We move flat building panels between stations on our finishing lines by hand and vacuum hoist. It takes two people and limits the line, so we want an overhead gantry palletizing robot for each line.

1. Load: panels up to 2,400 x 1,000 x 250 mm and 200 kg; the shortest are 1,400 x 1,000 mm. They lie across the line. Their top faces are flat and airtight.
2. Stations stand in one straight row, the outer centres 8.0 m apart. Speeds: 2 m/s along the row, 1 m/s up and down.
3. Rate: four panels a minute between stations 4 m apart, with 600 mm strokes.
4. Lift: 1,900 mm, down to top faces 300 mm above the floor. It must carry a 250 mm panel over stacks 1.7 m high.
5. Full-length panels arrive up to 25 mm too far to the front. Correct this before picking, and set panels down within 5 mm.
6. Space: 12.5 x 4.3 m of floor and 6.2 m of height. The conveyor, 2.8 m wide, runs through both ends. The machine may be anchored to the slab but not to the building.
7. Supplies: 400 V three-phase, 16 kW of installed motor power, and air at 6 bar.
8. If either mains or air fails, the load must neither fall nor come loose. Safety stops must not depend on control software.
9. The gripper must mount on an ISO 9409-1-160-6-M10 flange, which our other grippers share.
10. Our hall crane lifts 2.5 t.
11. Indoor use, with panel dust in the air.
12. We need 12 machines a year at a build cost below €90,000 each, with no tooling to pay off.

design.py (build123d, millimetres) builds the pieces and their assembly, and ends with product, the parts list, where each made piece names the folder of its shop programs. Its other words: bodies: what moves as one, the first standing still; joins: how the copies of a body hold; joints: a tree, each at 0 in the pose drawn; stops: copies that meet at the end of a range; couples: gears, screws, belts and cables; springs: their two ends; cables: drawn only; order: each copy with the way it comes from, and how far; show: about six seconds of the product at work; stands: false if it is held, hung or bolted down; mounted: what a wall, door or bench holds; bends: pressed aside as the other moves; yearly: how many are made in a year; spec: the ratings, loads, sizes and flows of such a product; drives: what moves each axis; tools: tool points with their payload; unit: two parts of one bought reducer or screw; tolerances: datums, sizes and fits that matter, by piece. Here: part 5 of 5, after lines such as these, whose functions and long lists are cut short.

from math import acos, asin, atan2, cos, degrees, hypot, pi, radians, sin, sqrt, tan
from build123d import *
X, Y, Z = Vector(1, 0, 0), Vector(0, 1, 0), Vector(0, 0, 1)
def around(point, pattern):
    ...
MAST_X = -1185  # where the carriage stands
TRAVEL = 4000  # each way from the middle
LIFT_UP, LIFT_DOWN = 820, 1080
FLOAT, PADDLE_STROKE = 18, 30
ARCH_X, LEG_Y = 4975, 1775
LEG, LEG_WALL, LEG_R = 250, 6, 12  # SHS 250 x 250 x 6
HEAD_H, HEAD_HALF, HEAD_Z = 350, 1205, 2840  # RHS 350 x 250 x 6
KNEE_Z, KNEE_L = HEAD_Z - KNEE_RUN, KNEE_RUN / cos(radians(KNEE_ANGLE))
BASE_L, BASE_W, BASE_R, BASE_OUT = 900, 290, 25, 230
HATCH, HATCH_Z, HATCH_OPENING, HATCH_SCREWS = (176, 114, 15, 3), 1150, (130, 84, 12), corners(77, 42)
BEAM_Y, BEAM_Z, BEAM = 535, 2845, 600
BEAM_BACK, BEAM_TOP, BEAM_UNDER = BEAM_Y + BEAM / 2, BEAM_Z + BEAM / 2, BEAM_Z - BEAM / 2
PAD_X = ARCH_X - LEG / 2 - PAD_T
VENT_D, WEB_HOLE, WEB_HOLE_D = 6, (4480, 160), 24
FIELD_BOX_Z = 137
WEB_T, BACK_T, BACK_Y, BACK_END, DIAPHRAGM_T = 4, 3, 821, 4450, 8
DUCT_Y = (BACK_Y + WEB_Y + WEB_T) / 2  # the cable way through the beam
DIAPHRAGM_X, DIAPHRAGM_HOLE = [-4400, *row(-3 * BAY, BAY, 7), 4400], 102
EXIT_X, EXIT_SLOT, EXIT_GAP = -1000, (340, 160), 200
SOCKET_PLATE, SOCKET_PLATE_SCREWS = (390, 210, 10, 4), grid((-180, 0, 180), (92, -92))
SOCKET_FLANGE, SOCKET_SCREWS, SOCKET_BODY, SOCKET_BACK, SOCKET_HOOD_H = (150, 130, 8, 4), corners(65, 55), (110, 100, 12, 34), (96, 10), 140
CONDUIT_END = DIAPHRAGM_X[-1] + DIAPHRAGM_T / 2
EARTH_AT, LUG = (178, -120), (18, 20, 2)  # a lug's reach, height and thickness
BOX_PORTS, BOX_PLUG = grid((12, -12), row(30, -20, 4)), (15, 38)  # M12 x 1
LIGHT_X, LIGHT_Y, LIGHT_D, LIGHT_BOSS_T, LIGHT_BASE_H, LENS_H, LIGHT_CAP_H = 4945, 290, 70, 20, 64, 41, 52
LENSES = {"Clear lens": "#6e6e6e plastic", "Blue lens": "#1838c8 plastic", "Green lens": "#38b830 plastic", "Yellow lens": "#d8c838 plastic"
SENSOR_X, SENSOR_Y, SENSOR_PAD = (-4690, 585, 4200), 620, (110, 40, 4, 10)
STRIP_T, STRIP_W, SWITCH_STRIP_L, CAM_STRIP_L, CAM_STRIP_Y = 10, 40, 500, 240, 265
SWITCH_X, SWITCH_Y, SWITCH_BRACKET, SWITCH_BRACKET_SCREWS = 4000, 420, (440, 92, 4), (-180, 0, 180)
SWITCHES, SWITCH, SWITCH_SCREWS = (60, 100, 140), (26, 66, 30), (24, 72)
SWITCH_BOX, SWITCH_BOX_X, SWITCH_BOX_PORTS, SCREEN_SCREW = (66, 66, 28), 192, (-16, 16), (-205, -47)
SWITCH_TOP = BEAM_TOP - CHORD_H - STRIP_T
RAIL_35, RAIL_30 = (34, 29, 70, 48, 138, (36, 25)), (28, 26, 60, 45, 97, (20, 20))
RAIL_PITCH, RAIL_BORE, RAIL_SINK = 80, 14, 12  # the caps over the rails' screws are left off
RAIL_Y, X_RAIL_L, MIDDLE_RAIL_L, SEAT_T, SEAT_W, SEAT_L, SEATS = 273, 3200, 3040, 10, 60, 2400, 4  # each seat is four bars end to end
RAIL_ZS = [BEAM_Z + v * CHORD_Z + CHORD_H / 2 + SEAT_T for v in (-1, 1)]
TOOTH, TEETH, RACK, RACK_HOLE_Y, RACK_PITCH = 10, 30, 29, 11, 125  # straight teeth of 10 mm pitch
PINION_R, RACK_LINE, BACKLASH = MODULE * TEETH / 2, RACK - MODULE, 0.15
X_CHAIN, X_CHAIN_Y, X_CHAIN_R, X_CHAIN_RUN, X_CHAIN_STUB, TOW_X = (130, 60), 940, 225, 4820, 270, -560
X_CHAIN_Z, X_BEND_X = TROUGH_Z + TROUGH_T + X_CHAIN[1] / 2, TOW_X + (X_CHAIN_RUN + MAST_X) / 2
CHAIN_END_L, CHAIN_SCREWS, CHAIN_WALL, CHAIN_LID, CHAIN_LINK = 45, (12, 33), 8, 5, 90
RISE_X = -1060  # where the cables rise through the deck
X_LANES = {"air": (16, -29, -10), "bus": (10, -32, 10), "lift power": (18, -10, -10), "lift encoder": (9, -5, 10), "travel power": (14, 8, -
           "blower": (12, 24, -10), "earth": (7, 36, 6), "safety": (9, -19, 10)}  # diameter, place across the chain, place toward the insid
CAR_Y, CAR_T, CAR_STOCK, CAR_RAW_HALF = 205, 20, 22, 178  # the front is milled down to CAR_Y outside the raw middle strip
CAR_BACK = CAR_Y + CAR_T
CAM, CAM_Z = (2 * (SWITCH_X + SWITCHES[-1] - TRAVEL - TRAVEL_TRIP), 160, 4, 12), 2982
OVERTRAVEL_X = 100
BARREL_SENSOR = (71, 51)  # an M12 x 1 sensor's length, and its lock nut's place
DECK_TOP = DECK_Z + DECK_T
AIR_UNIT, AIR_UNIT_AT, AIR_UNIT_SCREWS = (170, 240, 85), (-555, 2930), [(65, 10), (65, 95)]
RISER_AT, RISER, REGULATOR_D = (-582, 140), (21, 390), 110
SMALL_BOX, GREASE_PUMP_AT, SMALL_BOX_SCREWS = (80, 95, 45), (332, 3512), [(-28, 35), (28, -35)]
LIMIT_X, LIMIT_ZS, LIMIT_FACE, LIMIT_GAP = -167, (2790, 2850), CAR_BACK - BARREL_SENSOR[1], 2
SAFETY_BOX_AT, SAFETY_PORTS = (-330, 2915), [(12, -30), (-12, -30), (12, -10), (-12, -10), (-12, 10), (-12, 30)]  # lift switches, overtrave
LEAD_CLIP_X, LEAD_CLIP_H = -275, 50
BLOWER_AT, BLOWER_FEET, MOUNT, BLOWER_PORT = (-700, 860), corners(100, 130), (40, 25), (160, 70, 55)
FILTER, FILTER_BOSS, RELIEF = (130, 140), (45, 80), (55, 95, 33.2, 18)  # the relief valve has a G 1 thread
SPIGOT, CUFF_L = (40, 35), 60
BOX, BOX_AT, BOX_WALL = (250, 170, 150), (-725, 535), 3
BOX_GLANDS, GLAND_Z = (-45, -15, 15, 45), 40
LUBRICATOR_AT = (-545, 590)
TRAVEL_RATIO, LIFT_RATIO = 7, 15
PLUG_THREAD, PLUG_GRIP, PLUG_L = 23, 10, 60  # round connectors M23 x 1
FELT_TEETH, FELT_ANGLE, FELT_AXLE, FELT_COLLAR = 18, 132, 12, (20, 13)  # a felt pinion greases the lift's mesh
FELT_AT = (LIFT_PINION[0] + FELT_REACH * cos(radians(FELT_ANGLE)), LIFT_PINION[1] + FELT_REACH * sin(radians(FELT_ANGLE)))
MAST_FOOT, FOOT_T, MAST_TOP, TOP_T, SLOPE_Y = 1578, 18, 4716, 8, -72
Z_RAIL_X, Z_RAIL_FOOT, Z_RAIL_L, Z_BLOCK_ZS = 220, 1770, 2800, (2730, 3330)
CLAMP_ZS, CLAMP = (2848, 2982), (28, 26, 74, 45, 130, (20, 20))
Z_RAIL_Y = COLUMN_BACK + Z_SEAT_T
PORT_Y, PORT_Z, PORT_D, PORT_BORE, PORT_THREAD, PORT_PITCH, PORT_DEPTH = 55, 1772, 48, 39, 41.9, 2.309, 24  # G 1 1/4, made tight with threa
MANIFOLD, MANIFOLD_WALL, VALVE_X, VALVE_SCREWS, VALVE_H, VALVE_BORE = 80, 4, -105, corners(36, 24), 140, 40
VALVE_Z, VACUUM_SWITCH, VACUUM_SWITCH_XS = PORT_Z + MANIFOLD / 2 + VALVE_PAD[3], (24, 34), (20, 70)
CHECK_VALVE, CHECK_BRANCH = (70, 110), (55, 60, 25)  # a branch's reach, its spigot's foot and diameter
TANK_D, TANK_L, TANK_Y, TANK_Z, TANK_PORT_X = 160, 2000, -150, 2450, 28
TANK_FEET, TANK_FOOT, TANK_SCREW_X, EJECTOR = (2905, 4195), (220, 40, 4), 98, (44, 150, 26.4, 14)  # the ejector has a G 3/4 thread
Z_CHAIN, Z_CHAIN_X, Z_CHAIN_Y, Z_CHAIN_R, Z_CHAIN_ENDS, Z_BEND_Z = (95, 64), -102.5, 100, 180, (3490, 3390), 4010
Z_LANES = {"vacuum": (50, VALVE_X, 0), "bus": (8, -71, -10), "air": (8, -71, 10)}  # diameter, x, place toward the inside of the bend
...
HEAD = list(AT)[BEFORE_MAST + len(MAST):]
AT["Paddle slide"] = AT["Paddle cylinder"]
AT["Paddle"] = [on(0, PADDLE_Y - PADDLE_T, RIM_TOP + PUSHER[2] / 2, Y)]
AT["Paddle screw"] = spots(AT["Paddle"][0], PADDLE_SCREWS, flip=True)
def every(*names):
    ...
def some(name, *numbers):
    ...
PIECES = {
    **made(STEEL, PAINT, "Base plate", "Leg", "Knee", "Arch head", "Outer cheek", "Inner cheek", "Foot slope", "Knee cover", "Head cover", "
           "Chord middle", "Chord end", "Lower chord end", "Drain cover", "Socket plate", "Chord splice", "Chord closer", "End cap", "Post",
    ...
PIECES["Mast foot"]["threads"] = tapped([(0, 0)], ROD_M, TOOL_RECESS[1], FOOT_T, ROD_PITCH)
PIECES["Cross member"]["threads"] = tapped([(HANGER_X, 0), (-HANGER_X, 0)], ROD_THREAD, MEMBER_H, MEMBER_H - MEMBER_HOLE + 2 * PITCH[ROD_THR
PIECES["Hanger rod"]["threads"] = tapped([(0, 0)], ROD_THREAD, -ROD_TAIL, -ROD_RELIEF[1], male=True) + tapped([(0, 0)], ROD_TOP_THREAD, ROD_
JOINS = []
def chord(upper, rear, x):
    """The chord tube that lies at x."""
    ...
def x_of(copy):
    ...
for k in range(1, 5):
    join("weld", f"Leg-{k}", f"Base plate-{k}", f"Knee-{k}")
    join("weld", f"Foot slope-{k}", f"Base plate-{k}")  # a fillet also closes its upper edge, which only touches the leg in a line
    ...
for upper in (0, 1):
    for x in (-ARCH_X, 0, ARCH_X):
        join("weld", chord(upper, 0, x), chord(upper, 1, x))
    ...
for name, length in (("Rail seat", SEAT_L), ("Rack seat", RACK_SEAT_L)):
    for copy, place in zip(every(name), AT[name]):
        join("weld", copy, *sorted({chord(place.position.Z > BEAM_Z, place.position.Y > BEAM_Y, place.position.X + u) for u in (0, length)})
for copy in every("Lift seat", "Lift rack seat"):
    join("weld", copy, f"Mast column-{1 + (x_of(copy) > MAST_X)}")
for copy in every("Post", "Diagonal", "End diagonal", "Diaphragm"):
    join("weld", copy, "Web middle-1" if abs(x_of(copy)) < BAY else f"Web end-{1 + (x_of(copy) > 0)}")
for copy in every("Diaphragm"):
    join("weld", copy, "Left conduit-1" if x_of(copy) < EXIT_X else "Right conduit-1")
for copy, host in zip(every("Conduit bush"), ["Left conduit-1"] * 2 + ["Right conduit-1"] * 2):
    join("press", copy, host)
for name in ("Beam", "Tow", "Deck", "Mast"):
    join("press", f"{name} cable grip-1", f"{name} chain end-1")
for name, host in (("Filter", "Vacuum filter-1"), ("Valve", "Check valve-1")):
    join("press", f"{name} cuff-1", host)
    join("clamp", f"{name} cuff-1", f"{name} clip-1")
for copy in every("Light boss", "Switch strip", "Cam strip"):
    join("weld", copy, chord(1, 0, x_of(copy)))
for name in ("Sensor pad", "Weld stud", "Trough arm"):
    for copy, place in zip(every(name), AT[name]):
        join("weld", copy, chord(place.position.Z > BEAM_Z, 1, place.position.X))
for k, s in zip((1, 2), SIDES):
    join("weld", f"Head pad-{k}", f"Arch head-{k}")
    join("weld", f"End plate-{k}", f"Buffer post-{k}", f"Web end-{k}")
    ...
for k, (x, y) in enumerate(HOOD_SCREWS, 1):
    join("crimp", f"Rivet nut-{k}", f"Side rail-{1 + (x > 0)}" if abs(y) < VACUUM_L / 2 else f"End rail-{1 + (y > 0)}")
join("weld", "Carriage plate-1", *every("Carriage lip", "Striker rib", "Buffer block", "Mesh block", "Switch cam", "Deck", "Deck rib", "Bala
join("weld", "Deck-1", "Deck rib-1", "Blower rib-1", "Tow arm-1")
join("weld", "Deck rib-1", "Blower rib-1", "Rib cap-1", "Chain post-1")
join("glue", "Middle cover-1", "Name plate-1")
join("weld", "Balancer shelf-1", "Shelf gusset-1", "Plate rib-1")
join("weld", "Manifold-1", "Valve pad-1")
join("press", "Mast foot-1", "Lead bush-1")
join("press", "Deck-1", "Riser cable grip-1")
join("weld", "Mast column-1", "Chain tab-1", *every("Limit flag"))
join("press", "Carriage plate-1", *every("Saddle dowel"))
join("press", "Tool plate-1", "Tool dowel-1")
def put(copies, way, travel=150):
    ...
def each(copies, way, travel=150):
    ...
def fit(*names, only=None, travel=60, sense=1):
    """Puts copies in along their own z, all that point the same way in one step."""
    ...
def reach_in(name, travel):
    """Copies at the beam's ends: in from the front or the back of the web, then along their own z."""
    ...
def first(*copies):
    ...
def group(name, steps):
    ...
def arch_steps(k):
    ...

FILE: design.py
def chord_steps(name, upper):
    steps = []
    for k in (1 + 2 * upper, 2 + 2 * upper):
        steps += put(f"Chord middle-{k}", Y) if steps else first(f"Chord middle-{k}")
    for k in (1 + 2 * upper, 2 + 2 * upper):
        for j, s in zip((2 * k - 1, 2 * k), SIDES):
            steps += put(f"Chord splice-{j}", X * s) + put(chord(upper, (k - 1) % 2, s * ARCH_X), X * s, 3400) + fit("Splice screw", only=range(4 * j - 3, 4 * j + 1))
    for j in (1 + 2 * upper, 2 + 2 * upper):
        steps += put(f"Chord closer-{j}", CHORD_ENDS[j - 1][2])
    return group(name, steps)


def column_steps(k):
    """The port pipe is welded airtight to both walls before the manifold covers the inner seam."""
    return group(f"column {k}", first(f"Mast column-{k}") + fit("Port pipe", only=[k], travel=120))


def drive_steps(name, k):
    way = Plane(DRIVES[k - 1]).z_dir
    return group(f"{name.lower()} drive", first(f"{name} reducer-1", f"{name} output shaft-1", f"{name} input hub-1") + put(f"Reducer flange-{k}", -way)
                 + fit("Reducer screw", only=range(4 * k - 3, 4 * k + 1)) + put(f"{name} pinion-1", -way) + fit("Pinion washer", "Pinion screw, thread lock", only=[k])) \
        + put(f"@{name.lower()} drive", way, 700) + fit("Flange washer", "Flange screw", only=range(4 * k - 3, 4 * k + 1)) + fit("Flange dowel", only=(2 * k - 1, 2 * k)) \
        + group(f"{name.lower()} motor", first(f"{name} motor-1", f"{name} rotor-1") + fit("Motor key", only=[k])) \
        + put(f"@{name.lower()} motor", Plane(MOTORS[k - 1]).z_dir, 600) + fit("Motor screw", only=range(4 * k - 3, 4 * k + 1))


def rail_steps(name, numbers, count, first_screw):
    """Two rails, one on each chord, with their screws."""
    screws = [first_screw + count * (k - 1) + j for k in numbers for j in range(count)]
    return each(some(name, *numbers), Z, 100) + fit("Travel rail screw", only=screws)


def block_steps(numbers, x):
    """Two blocks slide on over a rail's end, from x."""
    return [{"put": [f"Travel block-{k}"], "path": [[x - x_of(f"Travel block-{k}"), 0, 0], [0, 0, 60]]} for k in numbers]


MIDDLE_SCREWS, END_SCREWS = MIDDLE_RAIL_L // RAIL_PITCH, X_RAIL_L // RAIL_PITCH
BEAM_STEPS = (
    chord_steps("lower chord", 0) + first("@lower chord") + put(every("Post"), Z) + each(every("Web middle", "Web end"), Y, 300) + each(every("Diagonal", "End diagonal"), -Y, 400)
    + put(every("Diaphragm"), Z, 450) + put("Left conduit-1", -X, 3300) + put("Right conduit-1", X, 5300) + put(every("End plate"), Z, 450) + fit("Buffer post") + chord_steps("upper chord", 1) + put("@upper chord", Z) + each(every("Back middle", "Back end"), Y)
    + each(every("Rail seat")[:SEATS], -Y) + each(every("Rail seat")[SEATS:] + every("Rack seat"), Z) + put(every("Light boss"), Z) + put(every("Switch strip", "Cam strip"), -Y, 300)
    + fit("Sensor pad", "Weld stud") + put(every("Trough arm"), Y) + rail_steps("Travel rail", (1, 3), END_SCREWS, 2 * MIDDLE_SCREWS + 1) + block_steps((1, 3), 100 - MIDDLE_RAIL_L / 2)
    + rail_steps("Middle rail", (1, 2), MIDDLE_SCREWS, 1) + block_steps((2, 4), 100 + MIDDLE_RAIL_L / 2) + rail_steps("Travel rail", (2, 4), END_SCREWS, 2 * MIDDLE_SCREWS + 1) + fit("Rail stop", "Rail stop screw")
    + each(every("Travel rack", "Short rack"), Z) + fit("Travel rack screw", "Drain cover", "Drain screw"))
MAST_STEPS = (
    column_steps(1) + column_steps(2) + first("Mast foot-1") + put("@column 1", Z) + put("Manifold-1", X, 400) + fit("Valve pad") + put("@column 2", X)
    + put(every("Limit flag", "Chain tab", "Lift striker"), Y, 200) + put(every("Striker gusset"), Y)
    + put("Mast web-1", -Y) + put("Mast top-1", Z) + each(every("Lift seat", "Lift rack seat"), Y) + put("Lift rail-2", Y) + put("Lift rail-1", Y) + fit("Lift rail screw")
    + put(every("Lift block", "Rail clamp"), Z, 2000) + put("Lift rack-1", Y) + fit("Lift rack screw")
    + put("Reservoir-1", -Y) + fit("Reservoir screw", "Ejector") + fit("Valve ring", "Vacuum valve", "Valve screw", "Check valve", "Valve cuff", "Valve clip", "Vacuum switch", "Lead bush", "Contact sensor", travel=70)
    + put("Valve island-1", Y) + fit("Island screw") + put("Mast chain end-1", Y) + fit("Tab screw") + put("Mast cable grip-1", Z, 30)
    + put("Rod nut-1", Z, 40) + fit("Rod coupler", travel=40) + put("Rod nut-2", Z, 40))
CARRIAGE_STEPS = (
    first("Carriage plate-1") + put(every("Carriage lip", "Striker rib", "Switch cam", "Deck", "Mesh block"), Y) + fit("Striker") + put("Deck rib-1", Z) + fit("Rib cap") + put(every("Blower rib", "Chain post"), Z) + put("Tow arm-1", -Z)
    + put(every("Balancer shelf", "Buffer block"), -Y) + put("Shelf gusset-1", -Z) + put("Plate rib-1", Z) + put(every("Saddle dowel"), -Y) + fit("Overtravel switch", travel=200) + fit("Lift switch", "Lead clip", "Lift damper", "Deck lug", "Deck earth screw", travel=80)
    + fit("Damper screw", only=range(9, 17)) + put(["Felt axle-1", "Felt pinion-1"], -Y) + fit("Mesh nut", "Mesh screw")
    + group("mast", MAST_STEPS) + put("@mast", -Y, 400) + fit("Lift block screw") + fit("Travel damper", travel=300) + fit("Damper screw", only=range(1, 9)) + put(["Balancer barrel-1", "Balancer rod-1"], Z, 3300) + fit("Breather")
    + [{"put": every("Balancer screw")[k::2], "path": [[0, 0, -200], [0, 450, 0]]} for k in (1, 0)] + drive_steps("Lift", 2))
HEAD_STEPS = (
    first("Vacuum bar-1") + put("Pusher shelf-1", X) + put("Vacuum bar-2", X) + put("End rail-1", -Y) + put("End rail-2", Y) + put("Side rail-1", -X) + put("Side rail-2", X)
    + fit("Port socket", "Cross member") + each(every("Foam pad"), -Z) + put(every("Rivet nut"), Z) + put(every("Hanger rod"), Z)
    + put(["Paddle cylinder-1", "Paddle slide-1"], Z) + fit("Cylinder screw") + put(every("Front hood", "Rear hood"), Z, 300) + fit("Hood screw", "Hood grommet", "Head elbow") + put("Paddle-1", -Y) + fit("Paddle screw") + put(every("Hanger spring"), Z, 250))
BRACKET_STEPS = (
    first("Tool plate-1") + put("Bracket bar-1", -X) + put("Bracket bar-2", X) + put(every("Bracket tie"), Z) + fit("Bar cap") + fit("Hanger sleeve", "Hanger bush", "Tool dowel", "Centring ring", travel=100))
ORDER = (
    first(*every("Sole plate")) + arch_steps(1) + put("@arch 1", Z) + group("beam", BEAM_STEPS) + put("@beam", X, 400) + arch_steps(2) + put("@arch 2", X, 400)
    + reach_in("Beam washer", 120) + reach_in("Beam bolt", 170) + fit("Jack nut", "Jack screw") + fit("Anchor stud") + fit("Anchor washer", "Anchor nut") + fit("Travel buffer", "Buffer screw")
    + group("carriage", CARRIAGE_STEPS) + [{"put": ["@carriage"], "path": [[0, -165, 0], [0, 0, 2000]]}]
    + put(every("Block saddle"), -Y, 200) + fit("Saddle bolt", "Saddle screw", "Saddle plug") + drive_steps("Travel", 1) + fit("Power plug", "Encoder plug")
    + fit("Blower mount", "Blower", "Blower screw", "Vacuum filter", "Relief valve", "Filter cuff", "Filter clip", "Lubricator", "Junction box", "Box screw", travel=100) + put(every("Fieldbus module", "Terminal strip"), Z, 200) + fit("Module screw", "Box lid", "Lid screw")
    + fit("Air unit", "Grease pump", "Safety box", "Unit screw", "Safety plug", "Air riser", "Balancer regulator") + put("Travel trough-1", Y, 300) + fit("Trough screw", only=range(1, 7))
    + put("Glide tray-1", X, 4100) + fit("Trough screw", only=range(7, 12))
    + put("Beam chain end-1", Z) + put("Tow chain end-1", -X, 500) + put(every("Beam cable grip", "Tow cable grip"), X, 30) + put("Travel chain bend-1", Z, 700) + fit("Trough chain screw", "Tow screw")
    + put("Lift trough-1", Y, 200) + fit("Fin screw, thread lock") + put("Deck chain end-1", Z, 1100) + fit("Post screw") + put(every("Deck cable grip", "Riser cable grip"), Z, 30) + [{"put": ["Lift chain bend-1"], "path": [[0, 0, 450], [0, 500, 0]]}]
    + reach_in("Conduit bush", 190) + put(every("Grommet"), Y, 20) + fit("Socket plate", "Socket plate screw") + fit("Cable socket", "Socket screw", "Cable hood", travel=70) + reach_in("Sensor box", 60) + reach_in("Sensor box screw", 80) + fit("Sensor plug", "Frame lug", "Frame earth screw")
    + group("covers", first("Middle cover-1") + fit("Name plate") + put(every("Cover strap"), Y, 450) + put(["Lower cover-1", "Upper cover-1"], -Y, 450) + fit("Joint screw")) + put("@covers", -Y, 450) + fit("Cover screw")
    + put("Mast cap-1", Z, 650) + fit("Top screw", "Mast elbow")
    + group("bracket", BRACKET_STEPS) + put("@bracket", -Z) + fit("Tool screw", "Toe screw") + group("head", HEAD_STEPS) + put("@head", -Z, 300) + put(every("Hanger cushion", "Hanger washer"), Z) + fit("Hanger screw, thread lock")
    + fit("Hose tail", "Hose clip", travel=80) + put(every("Vacuum hose"), -Y, 100)
    + put("Switch bracket-1", -Z, 100) + fit("Bracket screw", "Travel switch", "Switch box", "Switch screw", "Switch plug", "Screen screw", "Load sensor", "Light base", *LENSES, "Light cap")
    + [step for k in range(1, 5) for step in put(f"End cap-{k}", CHORD_ENDS[k - 1][2])] + fit("Cap screw")
    + fit("Bulkhead connector", "Leg hatch", "Hatch screw", "Knee cover", "Knee screw", "Head cover", "Head screw") + put("Panel pack-1", -Z))


# ---- cables, hoses and tubes
def way(body, corners, r, offset=Vector()):
    """Points along straight runs with rounded corners; offset is carried round the bends. Off the frame, x counts from the mast's axis."""
    corners = [Vector(c) + X * (0 if body == "frame" else MAST_X) for c in corners]
    heading = (corners[1] - corners[0]).normalized()
    points = [(corners[0] + offset, heading)]
    for here, after in zip(corners[1:], corners[2:]):
        onward = (after - here).normalized()
        turn = heading.get_angle(onward)
        points.append((here - heading * r * tan(radians(turn / 2)) + offset, heading))
        offset = offset.rotate(Axis((0, 0, 0), heading.cross(onward)), turn)
        points.append((here + onward * r * tan(radians(turn / 2)) + offset, onward))
        heading = onward
    return [point(body, *p) for p in points + [(corners[-1] + offset, heading)]]


def point(body, place, heading):
    return [body, [round(c, 1) + 0.0 for c in place], [round(c, 3) + 0.0 for c in heading]]


def u_turn(body, centre, out, across, r):
    """Half a turn in a chain's bend."""
    return [point(body, centre - across * r, out), point(body, centre + out * r, across), point(body, centre + across * r, -out)]


def cable(d, colour, *ways):
    return {"d": d, "finish": f"{colour} rubber", "through": [p for points in ways for p in points]}


def lead(d, colour, body, *corners):
    return cable(d, colour, way(body, corners, 3.2 * d))


POWER, SIGNAL, BUS, AIR, EARTH, SAFE = "#f05a14", "#2f8f46", "#7a7c7e", "#2f62b0", "#a8c030", "#d9b520"
TRUNK = [(-ARCH_X, LEG_Y + LEG / 2 - 12, HATCH_Z), (-ARCH_X, LEG_Y, HATCH_Z), (-ARCH_X, LEG_Y, KNEE_Z), (-ARCH_X, HEAD_HALF, BEAM_Z), (-ARCH_X, DUCT_Y, BEAM_Z)]  # leg, knee and arch head

CAR_RUN_Z, JOINT_HOOD = X_CHAIN_Z + 2 * X_CHAIN_R, (SOCKET_BODY[3] + SOCKET_HOOD_H - PAD_X, DUCT_Y, BEAM_Z)
TO_JOINT = TRUNK + [(-PAD_X - SOCKET_BACK[1], DUCT_Y, BEAM_Z)]
TO_EXIT = [JOINT_HOOD, (EXIT_X, DUCT_Y, BEAM_Z), (EXIT_X, BACK_Y + BACK_T + SOCKET_PLATE[3] - SOCKET_BACK[1], BEAM_Z)]
TO_CHAIN = [(EXIT_X + SOCKET_BODY[0] / 2, X_CHAIN_Y, BEAM_Z), (TOW_X - 210, X_CHAIN_Y, BEAM_Z), (TOW_X - 80, X_CHAIN_Y, X_CHAIN_Z), (TOW_X + CHAIN_END_L, X_CHAIN_Y, X_CHAIN_Z)]
PLUGS = [[tuple((CAR.inverse() * plug * Pos(0, 0, PLUG_L)).position) for plug in pair] for pair in zip(AT["Power plug"], AT["Encoder plug"])]  # travel, lift
GLANDS, GLAND_H = [BOX_AT[1] + v for v in BOX_GLANDS], DECK_TOP + GLAND_Z
MODULE_LEFT, MODULE_RIGHT = BOX_AT[0] - 59.5, BOX_AT[0] + 59.5
UNIT_TOP, UNIT_Y = AIR_UNIT_AT[1] + AIR_UNIT[1] / 2, CAR_Y - 35


def to_carriage(lane, colour, z, *corners):
    """Three plugged lengths: through the arch, through the beam, and through its lane in the travel chain, up past the deck's edge to z, and on by these corners."""
    d, u, v = X_LANES[lane]
    rise = (RISE_X - v, X_CHAIN_Y + u)
    return [cable(d, colour, way("frame", TO_JOINT, 85, Vector(u, 0, v))), cable(d, colour, way("frame", TO_EXIT, 85, Vector(0, u, v))),
            cable(d, colour, way("frame", TO_CHAIN, 85, Vector(0, u, v)), u_turn("travel chain", Vector(X_BEND_X, X_CHAIN_Y + u, X_CHAIN_Z + X_CHAIN_R), X, Z, X_CHAIN_R - v),
                  way("carriage", [(TOW_X + CHAIN_END_L, rise[1], CAR_RUN_Z - v), (*rise, CAR_RUN_Z - v), (*rise, z), *[(rise[0] if c[0] is None else c[0], *c[1:]) for c in corners]], 3.5 * d))]


def to_mast(lane, colour, before, after):
    """Through its lane in the lift chain."""
    d, x, v = Z_LANES[lane]
    ends = (x, Z_CHAIN_BACK - v, Z_CHAIN_ENDS[1] + CHAIN_END_L), (x, Z_CHAIN_Y + v, Z_CHAIN_ENDS[0] + CHAIN_END_L)
    return cable(d, colour, way("carriage", [*before[:-1], (*ends[0][:2], before[-1]), ends[0]], 3 * d), u_turn("lift chain", Vector(MAST_X + x, Z_CHAIN_Y + Z_CHAIN_R, Z_BEND_Z), Z, -Y, Z_CHAIN_R - v),
                 way("mast", [ends[1], (*ends[1][:2], after[0]), *after[1:]], 3.2 * d))


def to_head(d, colour, u, v, *corners):
    """From the valve island down through the tool flange and the hood, where it lies at u, v."""
    x, y, top = LEAD_HOLE[0] + u, LEAD_HOLE[1] + v, MAST_FOOT + 32
    return cable(d, colour, way("mast", [(x, ISLAND_AT[1] - ISLAND[1] / 2, top + v), (x, y, top + v), (x, y, BAR_TOP - TOOL_T)], 3.2 * d),
                 way("head", [(x, y, RIM_TOP + HOOD_H + HOOD_T), (x, y, corners[0][2]), *corners], 3.2 * d))


def to_sensor_box(s, k, *corners):
    """A lead on the beam that ends at port k of the left or right sensor box."""
    face, port = s * (CONDUIT_END + SMALL_BOX[2] + BOX_PLUG[1]), (DUCT_Y + BOX_PORTS[k][0], BEAM_Z + FIELD_BOX_Z + BOX_PORTS[k][1])
    return lead(5, BUS, "frame", *corners, (face + s * (35 + 12 * k), corners[-1][1], port[1]), (face + s * (35 + 12 * k), *port), (face, *port))


def to_safety_box(k, *corners):
    """A switch's lead: under the edge of the carriage plate to port k of the safety box."""
    (u, v), (under, front) = SAFETY_PORTS[k], ((2746, 100), (2734, 88))[k // 2]
    x, z, (_, y, high) = SAFETY_BOX_AT[0] + u, SAFETY_BOX_AT[1] + v, corners[-1]
    return lead(5, SAFE, "carriage", *corners[:-1], (x, y, high), (x, y, under), (x, front, under), (x, front, z), (x, SAFETY_PLUG_Y, z))


SAFETY_PLUG_Y, AIR_UNIT_PORTS = CAR_Y - SMALL_BOX[2] - BOX_PLUG[1], around(SAFETY_BOX_AT, SAFETY_PORTS)[-2:]
FILTER_OUT = (BLOWER_AT[0] + BLOWER_PORT[0] + FILTER[1] + SPIGOT[1], BLOWER_AT[1] - BLOWER_PORT[1], DECK_TOP + MOUNT[1] + BLOWER_PORT[2])
VALVE_TOP, ISLAND_TOP, PUSHER_BACK = VALVE_Z + VALVE_H + CHECK_VALVE[1] + SPIGOT[1], MAST_FOOT + ISLAND[2], PUSHER_Y - PUSHER_FACE + PUSHER[1]
SENSOR_Z, BEHIND_Y, SWITCH_UNDER = BEAM_UNDER - SENSOR_PAD[3] - 28, BEAM_BACK + 5, SWITCH_TOP - sum(SWITCH_SCREWS) / 2 - SWITCH[1] / 2
FRAME_LUG, DECK_LUG = [tuple((place * Pos(0, *LUG[:2])).position) for place in (AT["Frame lug"][0], CAR.inverse() * AT["Deck lug"][0])]
BARREL_TAIL, CLIP_Y = BARREL_SENSOR[0] - BARREL_SENSOR[1], CAR_BACK + LEAD_CLIP_H
BRANCH_TOP, CLAMP_SIDE, UNIT_SIDE = (VALVE_X, PORT_Y - CHECK_BRANCH[0], VALVE_Z + VALVE_H + CHECK_BRANCH[1] + 25), Z_RAIL_X + CLAMP[2] / 2, AIR_UNIT_AT[0] + AIR_UNIT[0] / 2
CABLES = [
    *to_carriage("air", AIR, 3310, (None, 600, 3310), (-860, 400, 3310), (-680, 380, 3310), (-625, UNIT_Y - 10, 3310), (-625, UNIT_Y - 10, UNIT_TOP)),
    *to_carriage("bus", BUS, GLAND_H, (None, GLANDS[2], GLAND_H), (MODULE_LEFT, GLANDS[2], GLAND_H)),
    *to_carriage("safety", SAFE, 3340, (None, 600, 3340), (-870, 405, 3340), (-705, 385, 3340), (-660, 175, 3340), (-305, 175, 3340), (-305, 175, SAFETY_BOX_AT[1] + SMALL_BOX[1] / 2)),
    *to_carriage("lift power", POWER, 3440, (None, 640, 3440), (-690, PLUGS[1][0][1], 3440), (-570, *PLUGS[1][0][1:]), PLUGS[1][0]),
    *to_carriage("lift encoder", SIGNAL, 3400, (None, 700, 3400), (-680, PLUGS[1][1][1], 3400), (-570, *PLUGS[1][1][1:]), PLUGS[1][1]),
    *to_carriage("travel power", POWER, 3810, (*PLUGS[0][0][:2], 3810), PLUGS[0][0]),
    *to_carriage("travel encoder", SIGNAL, 3840, (*PLUGS[0][1][:2], 3840), PLUGS[0][1]),
    *to_carriage("blower", "black", 3710, (*BLOWER_AT, 3710), (*BLOWER_AT, DECK_TOP + MOUNT[1] + 365)),
    *to_carriage("earth", EARTH, 3140, (*DECK_LUG[:2], 3140), DECK_LUG),
    *[cable(d, colour, way("frame", TO_JOINT, 85, Vector(u, 0, v))) for d, colour, u, v in ((7, EARTH, 0, -26), (8, BUS, -10, 24), (8, BUS, 10, 24))],
    lead(7, EARTH, "frame", (JOINT_HOOD[0], DUCT_Y, BEAM_Z - 26), (JOINT_HOOD[0] + 40, DUCT_Y, BEAM_Z - 26), (JOINT_HOOD[0] + 40, *FRAME_LUG[1:]), FRAME_LUG),
    to_mast("vacuum", BUS, [FILTER_OUT, (FILTER_OUT[0] + 45, *FILTER_OUT[1:]), (VALVE_X + 55, FILTER_OUT[1], 3250), 3250], [2500, (VALVE_X, PORT_Y, 2250), (VALVE_X, PORT_Y, VALVE_TOP)]),
    lead(32, BUS, "mast", BRANCH_TOP, (*BRANCH_TOP[:2], 2140), (-TANK_PORT_X, TANK_Y, 2330), (-TANK_PORT_X, TANK_Y, TANK_Z - 25)),
    lead(8, AIR, "mast", (ISLAND_AT[0] + 17, 85, ISLAND_TOP), (ISLAND_AT[0] + 17, 85, 1708), (ISLAND_AT[0] + 17, -110, 1708), (TANK_PORT_X, TANK_Y, 1900), (TANK_PORT_X, TANK_Y, TANK_Z - EJECTOR[1])),
    # in the mast the bus cable and the air tube are tied to the vacuum hose, and keep their lane until they are below the balancer's shelf at full lift; the ties are left off
    to_mast("bus", BUS, [(MODULE_RIGHT, GLANDS[1], GLAND_H), (-545, GLANDS[1], GLAND_H), (-545, GLANDS[1], 3400), (-545, 650, 3400), (-71, 650, 3350), 3350],
            [2300, (Z_LANES["bus"][1], 125, 1950), (ISLAND_AT[0] - 10, ISLAND_AT[1] + 10, 1800), (ISLAND_AT[0] - 10, ISLAND_AT[1] + 10, ISLAND_TOP)]),
    to_mast("air", AIR, [(-500, UNIT_Y, UNIT_TOP), (-500, UNIT_Y, 3245), (-500, 425, 3245), (-430, 422, 3305), (-71, 422, 3305), 3350],
            [2300, (Z_LANES["air"][1], 140, 1980), (ISLAND_AT[0] + 10, ISLAND_AT[1] + 10, 1830), (ISLAND_AT[0] + 10, ISLAND_AT[1] + 10, ISLAND_TOP)]),
    lead(16, AIR, "carriage", (RISER_AT[0], RISER_AT[1] + 25, 3535), (RISER_AT[0], 250, 3535), (-20, 250, 3535), (-20, 110, 3535), (-20, 110, BARREL_FOOT + 30), (-20, 37.5, BARREL_FOOT + 30)),
    *[lead(6, AIR, "carriage", (UNIT_SIDE, 190, z), (-CLAMP_SIDE, 190, z)) for z in CLAMP_ZS],
    lead(6, AIR, "carriage", *[(s * (Z_RAIL_X - CLAMP[2] / 2), 198, CLAMP_ZS[1]) for s in SIDES]),
    lead(6, AIR, "carriage", *[(x, 195, z) for x, z in ((CLAMP_SIDE, CLAMP_ZS[1] - 40), (CLAMP_SIDE + 24, CLAMP_ZS[1] - 40), (CLAMP_SIDE + 24, CLAMP_ZS[0] + 40), (CLAMP_SIDE, CLAMP_ZS[0] + 40))]),
    *[lead(5, SAFE, "carriage", (x, SAFETY_PLUG_Y, z), (x, 100, z), (-400, 100, z), (-430, 150, z), (UNIT_SIDE, 150, z)) for x, z in AIR_UNIT_PORTS],
    lead(8, POWER, "carriage", (MODULE_RIGHT, GLANDS[0], GLAND_H), (-545, GLANDS[0], GLAND_H), (-545, GLANDS[0], 3490), (-545, 275, 3490), (120, 275, 3490), (200, 260, 3690), (305, 175, 3690),
         (305, 175, GREASE_PUMP_AT[1] + SMALL_BOX[1] / 2)),
    lead(5, "#b08d3c", "carriage", (320, 195, GREASE_PUMP_AT[1] - SMALL_BOX[1] / 2), (320, 195, 3410), (242, 195, 3410), (242, 195, Z_BLOCK_ZS[1] + RAIL_30[4] / 2)),
    lead(5, "#b08d3c", "carriage", (GREASE_PUMP_AT[0] - SMALL_BOX[0] / 2, 196, 3485), (FELT_AT[0], 196, 3485), (FELT_AT[0], 196, FELT_AT[1] + FELT_COLLAR[0] / 2)),
    lead(5, "#b08d3c", "carriage", (*LUBRICATOR_AT, DECK_TOP - 10), (*LUBRICATOR_AT, 3192), (-470, 600, 3192), (-435, 555, 3192)),
    *[to_safety_box(k, (LIMIT_X, CAR_BACK + BARREL_TAIL, z), (LIMIT_X, CLIP_Y, z), (None, CLIP_Y, z)) for k, z in enumerate(LIMIT_ZS)],
    *[to_safety_box(k, (x, CAM_STRIP_Y, CAM_Z - BARREL_TAIL), (x, CAM_STRIP_Y, z), (None, y, z)) for k, x, y, z in ((2, -OVERTRAVEL_X, 300, 2885), (3, OVERTRAVEL_X, 315, 2872))],
    lead(5, BUS, "mast", (ISLAND_AT[0], 85, ISLAND_TOP), (ISLAND_AT[0], 85, 1690), (60, -25, 1690), (VALVE_X, -25, 1690), (VALVE_X, -25, VALVE_Z + 73)),
    *[lead(5, BUS, "mast", (x, PORT_Y, VALVE_Z + VACUUM_SWITCH[1]), (x, PORT_Y, z), (ISLAND_AT[0] + u, 103, z), (ISLAND_AT[0] + u, 103, ISLAND_TOP)) for x, z, u in zip(VACUUM_SWITCH_XS, (1900, 1885), (-20, 20))],
    lead(5, BUS, "mast", (*CONTACT_AT, MAST_FOOT + BARREL_TAIL), (*CONTACT_AT, 1640), (-60, ISLAND_AT[1], 1640), (20, ISLAND_AT[1], 1600), (ISLAND_AT[0] - ISLAND[0] / 2, ISLAND_AT[1], 1600)),
    *[to_head(d, colour, u, 0, (LEAD_HOLE[0] + u, -100, 1400), (u, -600, 1400), (u, -900, 1440), (u, PUSHER_BACK, 1440)) for d, colour, u in ((6, AIR, -8), (5, BUS, 0), (6, AIR, 8))],
    *[cable(8, BUS, way("frame", [JOINT_HOOD, (x, DUCT_Y, BEAM_Z), (x, DUCT_Y, BEAM_Z + FIELD_BOX_Z - SMALL_BOX[1] / 2)], 85, Vector(0, 10 * s, 24))) for s in SIDES for x in [s * (DIAPHRAGM_X[-1] + 36) + 24]],
    *[to_sensor_box(s, 0, (s * LIGHT_X, LIGHT_Y + LIGHT_D / 2, BEAM_TOP + 30), (s * LIGHT_X, 380, BEAM_TOP + 30), (s * 4900, 440, BEAM_TOP + 3), (s * 4650, BEHIND_Y, BEAM_TOP + 12), (s * 4650, BEHIND_Y + 20, 3080)) for s in SIDES],
    *[to_sensor_box(s, k, (x, SENSOR_Y + 16, SENSOR_Z), (x, SENSOR_Y + 30, SENSOR_Z), (x, SENSOR_Y + 60, BEAM_UNDER - 4), (x, BEHIND_Y, BEAM_UNDER - 4), (x, BEHIND_Y, 2680 + 10 * k), (s * (4470 + 12 * k), BEHIND_Y, 2680 + 10 * k)) for x, s, k in zip(SENSOR_X, (-1, 1, 1), (1, 1, 2))],
    *[lead(4, BUS, "frame", *[(SWITCH_X + x, SWITCH_Y - 6 - 8 * k, SWITCH_UNDER - drop) for x, drop in ((u, 0), (u, 16), (SWITCH_BOX_X - 28, 16), (SWITCH_BOX_X - 28, 0))]) for k, u in enumerate(SWITCHES)],
    *[to_sensor_box(1, 4 + k, (SWITCH_X + SWITCH_BOX_X + u, SWITCH_Y - SWITCH_BOX[2] / 2, SWITCH_UNDER - BOX_PLUG[1]), (SWITCH_X + SWITCH_BOX_X + u, SWITCH_Y - SWITCH_BOX[2] / 2, 2885 + 10 * k), (4300, 440 + 10 * k, 2885 + 10 * k),
                    (WEB_HOLE[0] + 4 - 8 * k, 440 + 10 * k, BEAM_Z + WEB_HOLE[1]), (WEB_HOLE[0] + 4 - 8 * k, 630, BEAM_Z + WEB_HOLE[1])) for k, u in enumerate(SWITCH_BOX_PORTS)],
]
TURN = degrees(1 / PINION_R)  # degrees of a pinion for a millimetre
SPIN = [(name, drive, motor) for name, drive, motor in zip(("travel", "lift"), DRIVES, MOTORS)]

product = {
    "name": "Overhead gantry palletizing robot",
    "yearly": 12,
    "pieces": PIECES,
    "bodies": {
        "frame": every(*FRAME), "carriage": every(*CARRIAGE), "mast": every(*MAST), "head": every(*HEAD), "paddle": every("Paddle slide", "Paddle", "Paddle screw"),
        **{f"{name.lower()} pinion": [f"{name} output shaft-1", f"{name} pinion-1", f"Pinion washer-{k}", f"Pinion screw, thread lock-{k}"] for k, name in ((1, "Travel"), (2, "Lift"))},
        **{f"{name.lower()} rotor": [f"{name} rotor-1", f"{name} input hub-1", f"Motor key-{k}"] for k, name in ((1, "Travel"), (2, "Lift"))},
        "travel chain": ["Travel chain bend-1"], "lift chain": ["Lift chain bend-1"], "felt pinion": ["Felt pinion-1"],
    },
    "joins": JOINS,
    "joints": [
        {"name": "travel", "type": "slide", "on": "frame", "moves": "carriage", "at": [MAST_X, RAIL_Y, RAIL_ZS[1]], "axis": [1, 0, 0], "range": [-TRAVEL - MAST_X, TRAVEL - MAST_X]},
        {"name": "lift", "type": "slide", "on": "carriage", "moves": "mast", "at": [MAST_X, Z_RAIL_Y, sum(Z_BLOCK_ZS) / 2], "axis": [0, 0, 1], "range": [-LIFT_DOWN, LIFT_UP]},
        {"name": "float", "type": "slide", "on": "mast", "moves": "head", "at": [MAST_X, 0, BAR_TOP], "axis": [0, 0, 1], "range": [0, FLOAT]},
        {"name": "paddle", "type": "slide", "on": "head", "moves": "paddle", "at": [MAST_X, PUSHER_Y, RIM_TOP + PUSHER[2] / 2], "axis": [0, -1, 0], "range": [0, PADDLE_STROKE]},
        {"name": "travel chain", "type": "slide", "on": "frame", "moves": "travel chain", "at": [X_BEND_X, X_CHAIN_Y, X_CHAIN_Z], "axis": [1, 0, 0], "range": [(-TRAVEL - MAST_X) / 2, (TRAVEL - MAST_X) / 2]},
        {"name": "lift chain", "type": "slide", "on": "carriage", "moves": "lift chain", "at": [MAST_X + Z_CHAIN_X, Z_CHAIN_BACK, Z_BEND_Z], "axis": [0, 0, 1], "range": [-LIFT_DOWN / 2, LIFT_UP / 2]},
        {"name": "felt pinion", "type": "hinge", "on": "carriage", "moves": "felt pinion", "at": list(AT["Felt pinion"][0].position), "axis": [0, 1, 0]},
        *[{"name": f"{name} {part}", "type": "hinge", "on": "carriage", "moves": f"{name} {part}", "at": list(place.position), "axis": [round(c) for c in Plane(place).z_dir]}
          for name, drive, motor in SPIN for part, place in (("pinion", drive), ("rotor", motor))],
    ],
    "stops": [
        {"joint": "float", "at": 0, "between": ["Hanger cushion-1", "Hanger bush-1"]},
        {"joint": "float", "at": FLOAT, "between": ["Hanger rod-1", "Hanger sleeve-1"]},
    ],
    "couples": [
        {"follows": "travel pinion", "drive": "travel", "ratio": TURN, "between": ["Travel pinion-1", "Travel rack-2"], "unit": True},
        {"follows": "lift pinion", "drive": "lift", "ratio": -TURN, "between": ["Lift pinion-1", "Lift rack-1"], "unit": True},
        {"follows": "felt pinion", "drive": "lift pinion", "ratio": -TEETH / FELT_TEETH, "between": ["Felt pinion-1", "Lift pinion-1"]},
        {"follows": "travel rotor", "drive": "travel pinion", "ratio": TRAVEL_RATIO, "between": ["Travel input hub-1", "Travel output shaft-1"], "unit": True},
        {"follows": "lift rotor", "drive": "lift pinion", "ratio": LIFT_RATIO, "between": ["Lift input hub-1", "Lift output shaft-1"], "unit": True},
        *[{"follows": f"{name} chain", "drive": name, "ratio": 0.5, "cable": True} for name in ("travel", "lift")],
    ],
    "drives": [  # motor torque x ratio x 0.95 / pinion radius; the drive's current limit caps the travel's peak, the reducer the lift's; the paddle closes with its rated force and opens with its peak
        {"joint": "travel", "by": ["Travel motor-1", "Travel rotor-1"], "rated": 1990, "peak": 3900, "speed": 2000, "brake": True},
        {"joint": "lift", "by": ["Lift motor-1", "Lift rotor-1"], "rated": 7100, "peak": 14000, "speed": 1000, "brake": True},
        {"joint": "paddle", "by": ["Paddle cylinder-1", "Paddle slide-1"], "rated": 1130, "peak": 1500, "speed": 200},
    ],
    "tools": [{"on": "Foam pad-1", "at": [MAST_X, HEAD_Y, GRIP_Z], "payload_kg": 200}],
    "springs": [{"copy": f"Hanger spring-{k}", "from": ["head", [MAST_X + u, v, BAR_UNDER - FLOAT]], "to": ["mast", [MAST_X + u, v, BAR_UNDER - FLOAT + SPRING_L]]} for k, (u, v) in enumerate(HANGERS, 1)],
    "bends": [[f"Vacuum hose-{k}", f"Mast elbow-{k}"] for k in (1, 2)],  # each hose flexes along its loop as the head floats
    # The cabinet with the PLC, the servo drives, the contactors and the safety relay stands apart; all cables start at the bulkhead connector on the left rear leg.
    # They are plugged again at the beam's left joint, where it is parted for shipping, and at the chain's fixed end, where worn lengths are changed.
    # Rails: 400 V three-phase, 40 A, from the cabinet's main switch and 40 A fuses; 24 V 10 A from its logic supply, 24 V 5 A from its buffered brake supply, both fused; air at 6 bar.
    # Earth: 10 mm2 from the connector to a screw of its own on the frame, and another through the chain to the deck; each motor also has its own in its cable.
    # Lift motor, 15 A and 30 A peak: 32 A servo drive, orange 18 mm cable, 4 x 4 mm2. Its brake, 24 V 1.1 A: the drive's safe brake output, a pair in that cable.
    # Travel motor, 9.5 A and 19 A peak: 20 A servo drive, orange 14 mm cable, 4 x 2.5 mm2. Its brake, 24 V 0.9 A: as for the lift.
    # Both absolute encoders: each drive's feedback input, green 9 mm cables.
    # Blower, 8.5 A: contactor with motor protection, black 12 mm cable, 4 x 1.5 mm2. Its fan sits on its own shaft.
    # Carriage, 24 V 4 A and fieldbus: grey 10 mm cable to the junction box, whose fused ways and I/O module feed the grease pump and the mast.
    # Stop circuit, 24 V 1 A: yellow 9 mm cable, 18 x 0.5 mm2, from the safety relay to the passive safety box, past PLC and bus. It carries both channels of the two lift and
    # the two overtravel switches and of the air unit's pressure switch, and the coils and monitoring contacts of its two clamp valves, either of which vents all four rail clamps.
    # The stop buttons, the guard and these switches trip the relay: it cuts both drives' torque, opens their contactors and closes the brakes. It drops the clamp valves
    # at standstill, 0.3 s later at most, so that the two together don't jerk the load off; in a mains failure the buffered supply keeps that order.
    # The air unit's riser feeds the balancer with 5 bar, 1.4 kN. Mast, head and full load weigh 5.8 kN without it: the motor's brake holds 10 kN, and so do the rail clamps on their own.
    # Vacuum valve, two vacuum switches, contact sensor, paddle cylinder and its reed sensors: the valve island in the mast, grey 8 mm cable and blue tube through the lift chain.
    # Stack lights, load sensors and the home, slow-down and end switches: the sensor box at each end of the beam, 24 V 2 A, grey 8 mm cables.
    # The grip is 10 kN on 192 cells at the relief valve's 300 mbar, and the blower runs on through a stop. If it or the mains fails, the bistable vacuum valve stays put,
    # the check valve shuts, the reservoir bridges the gap, and below 250 mbar the ejector starts by itself on the shop's air and holds the load until it is set down.
    # Both pinions mesh over 3.1 m above the floor, out of reach by ISO 13857, and the cell's fence is the site's.
    "cables": CABLES,
    "order": ORDER,
    "show": [
        {"move": {"lift": 400, "paddle": PADDLE_STROKE}, "seconds": 0.7}, {"move": {"travel": 4400}, "seconds": 3.3}, {"move": {"lift": -600}, "seconds": 1.5}, {"move": {"paddle": 0}, "seconds": 0.3},
        {"move": {"lift": 0}, "seconds": 0.9},
    ],
    "stands": False,
    "mounted": every("Sole plate", "Anchor stud"),
    "tolerances": {"together": [["Head pad", "End plate"], ["Carriage plate", "Block saddle"], ["Mast foot", "Tool plate"], ["Reducer flange", "Carriage plate"], ["Reducer flange", "Deck"]]},
    "spec": {
        "grams": 3650000,
        "size": [2 * (ARCH_X + BASE_OUT + BASE_L / 2), 2 * LEG_Y + BASE_W, None], "volts": 400, "watts": 16000,
        "work": [{"drive": "lift", "by": "motor", "out": "lift", "travel": LIFT_UP + LIFT_DOWN, "newtons": 2000, "rated": 7100}],
        "flows": [{"of": "air", "bar": 0.38, "in": [MAST_X + s * SOCKET_X, HEAD_Y, SOCKET_TOP - 22], "out": [MAST_X + VALVE_X, PORT_Y, VALVE_TOP - 10], "bore": 30} for s in SIDES],  # suction, below the room's pressure
    },
}
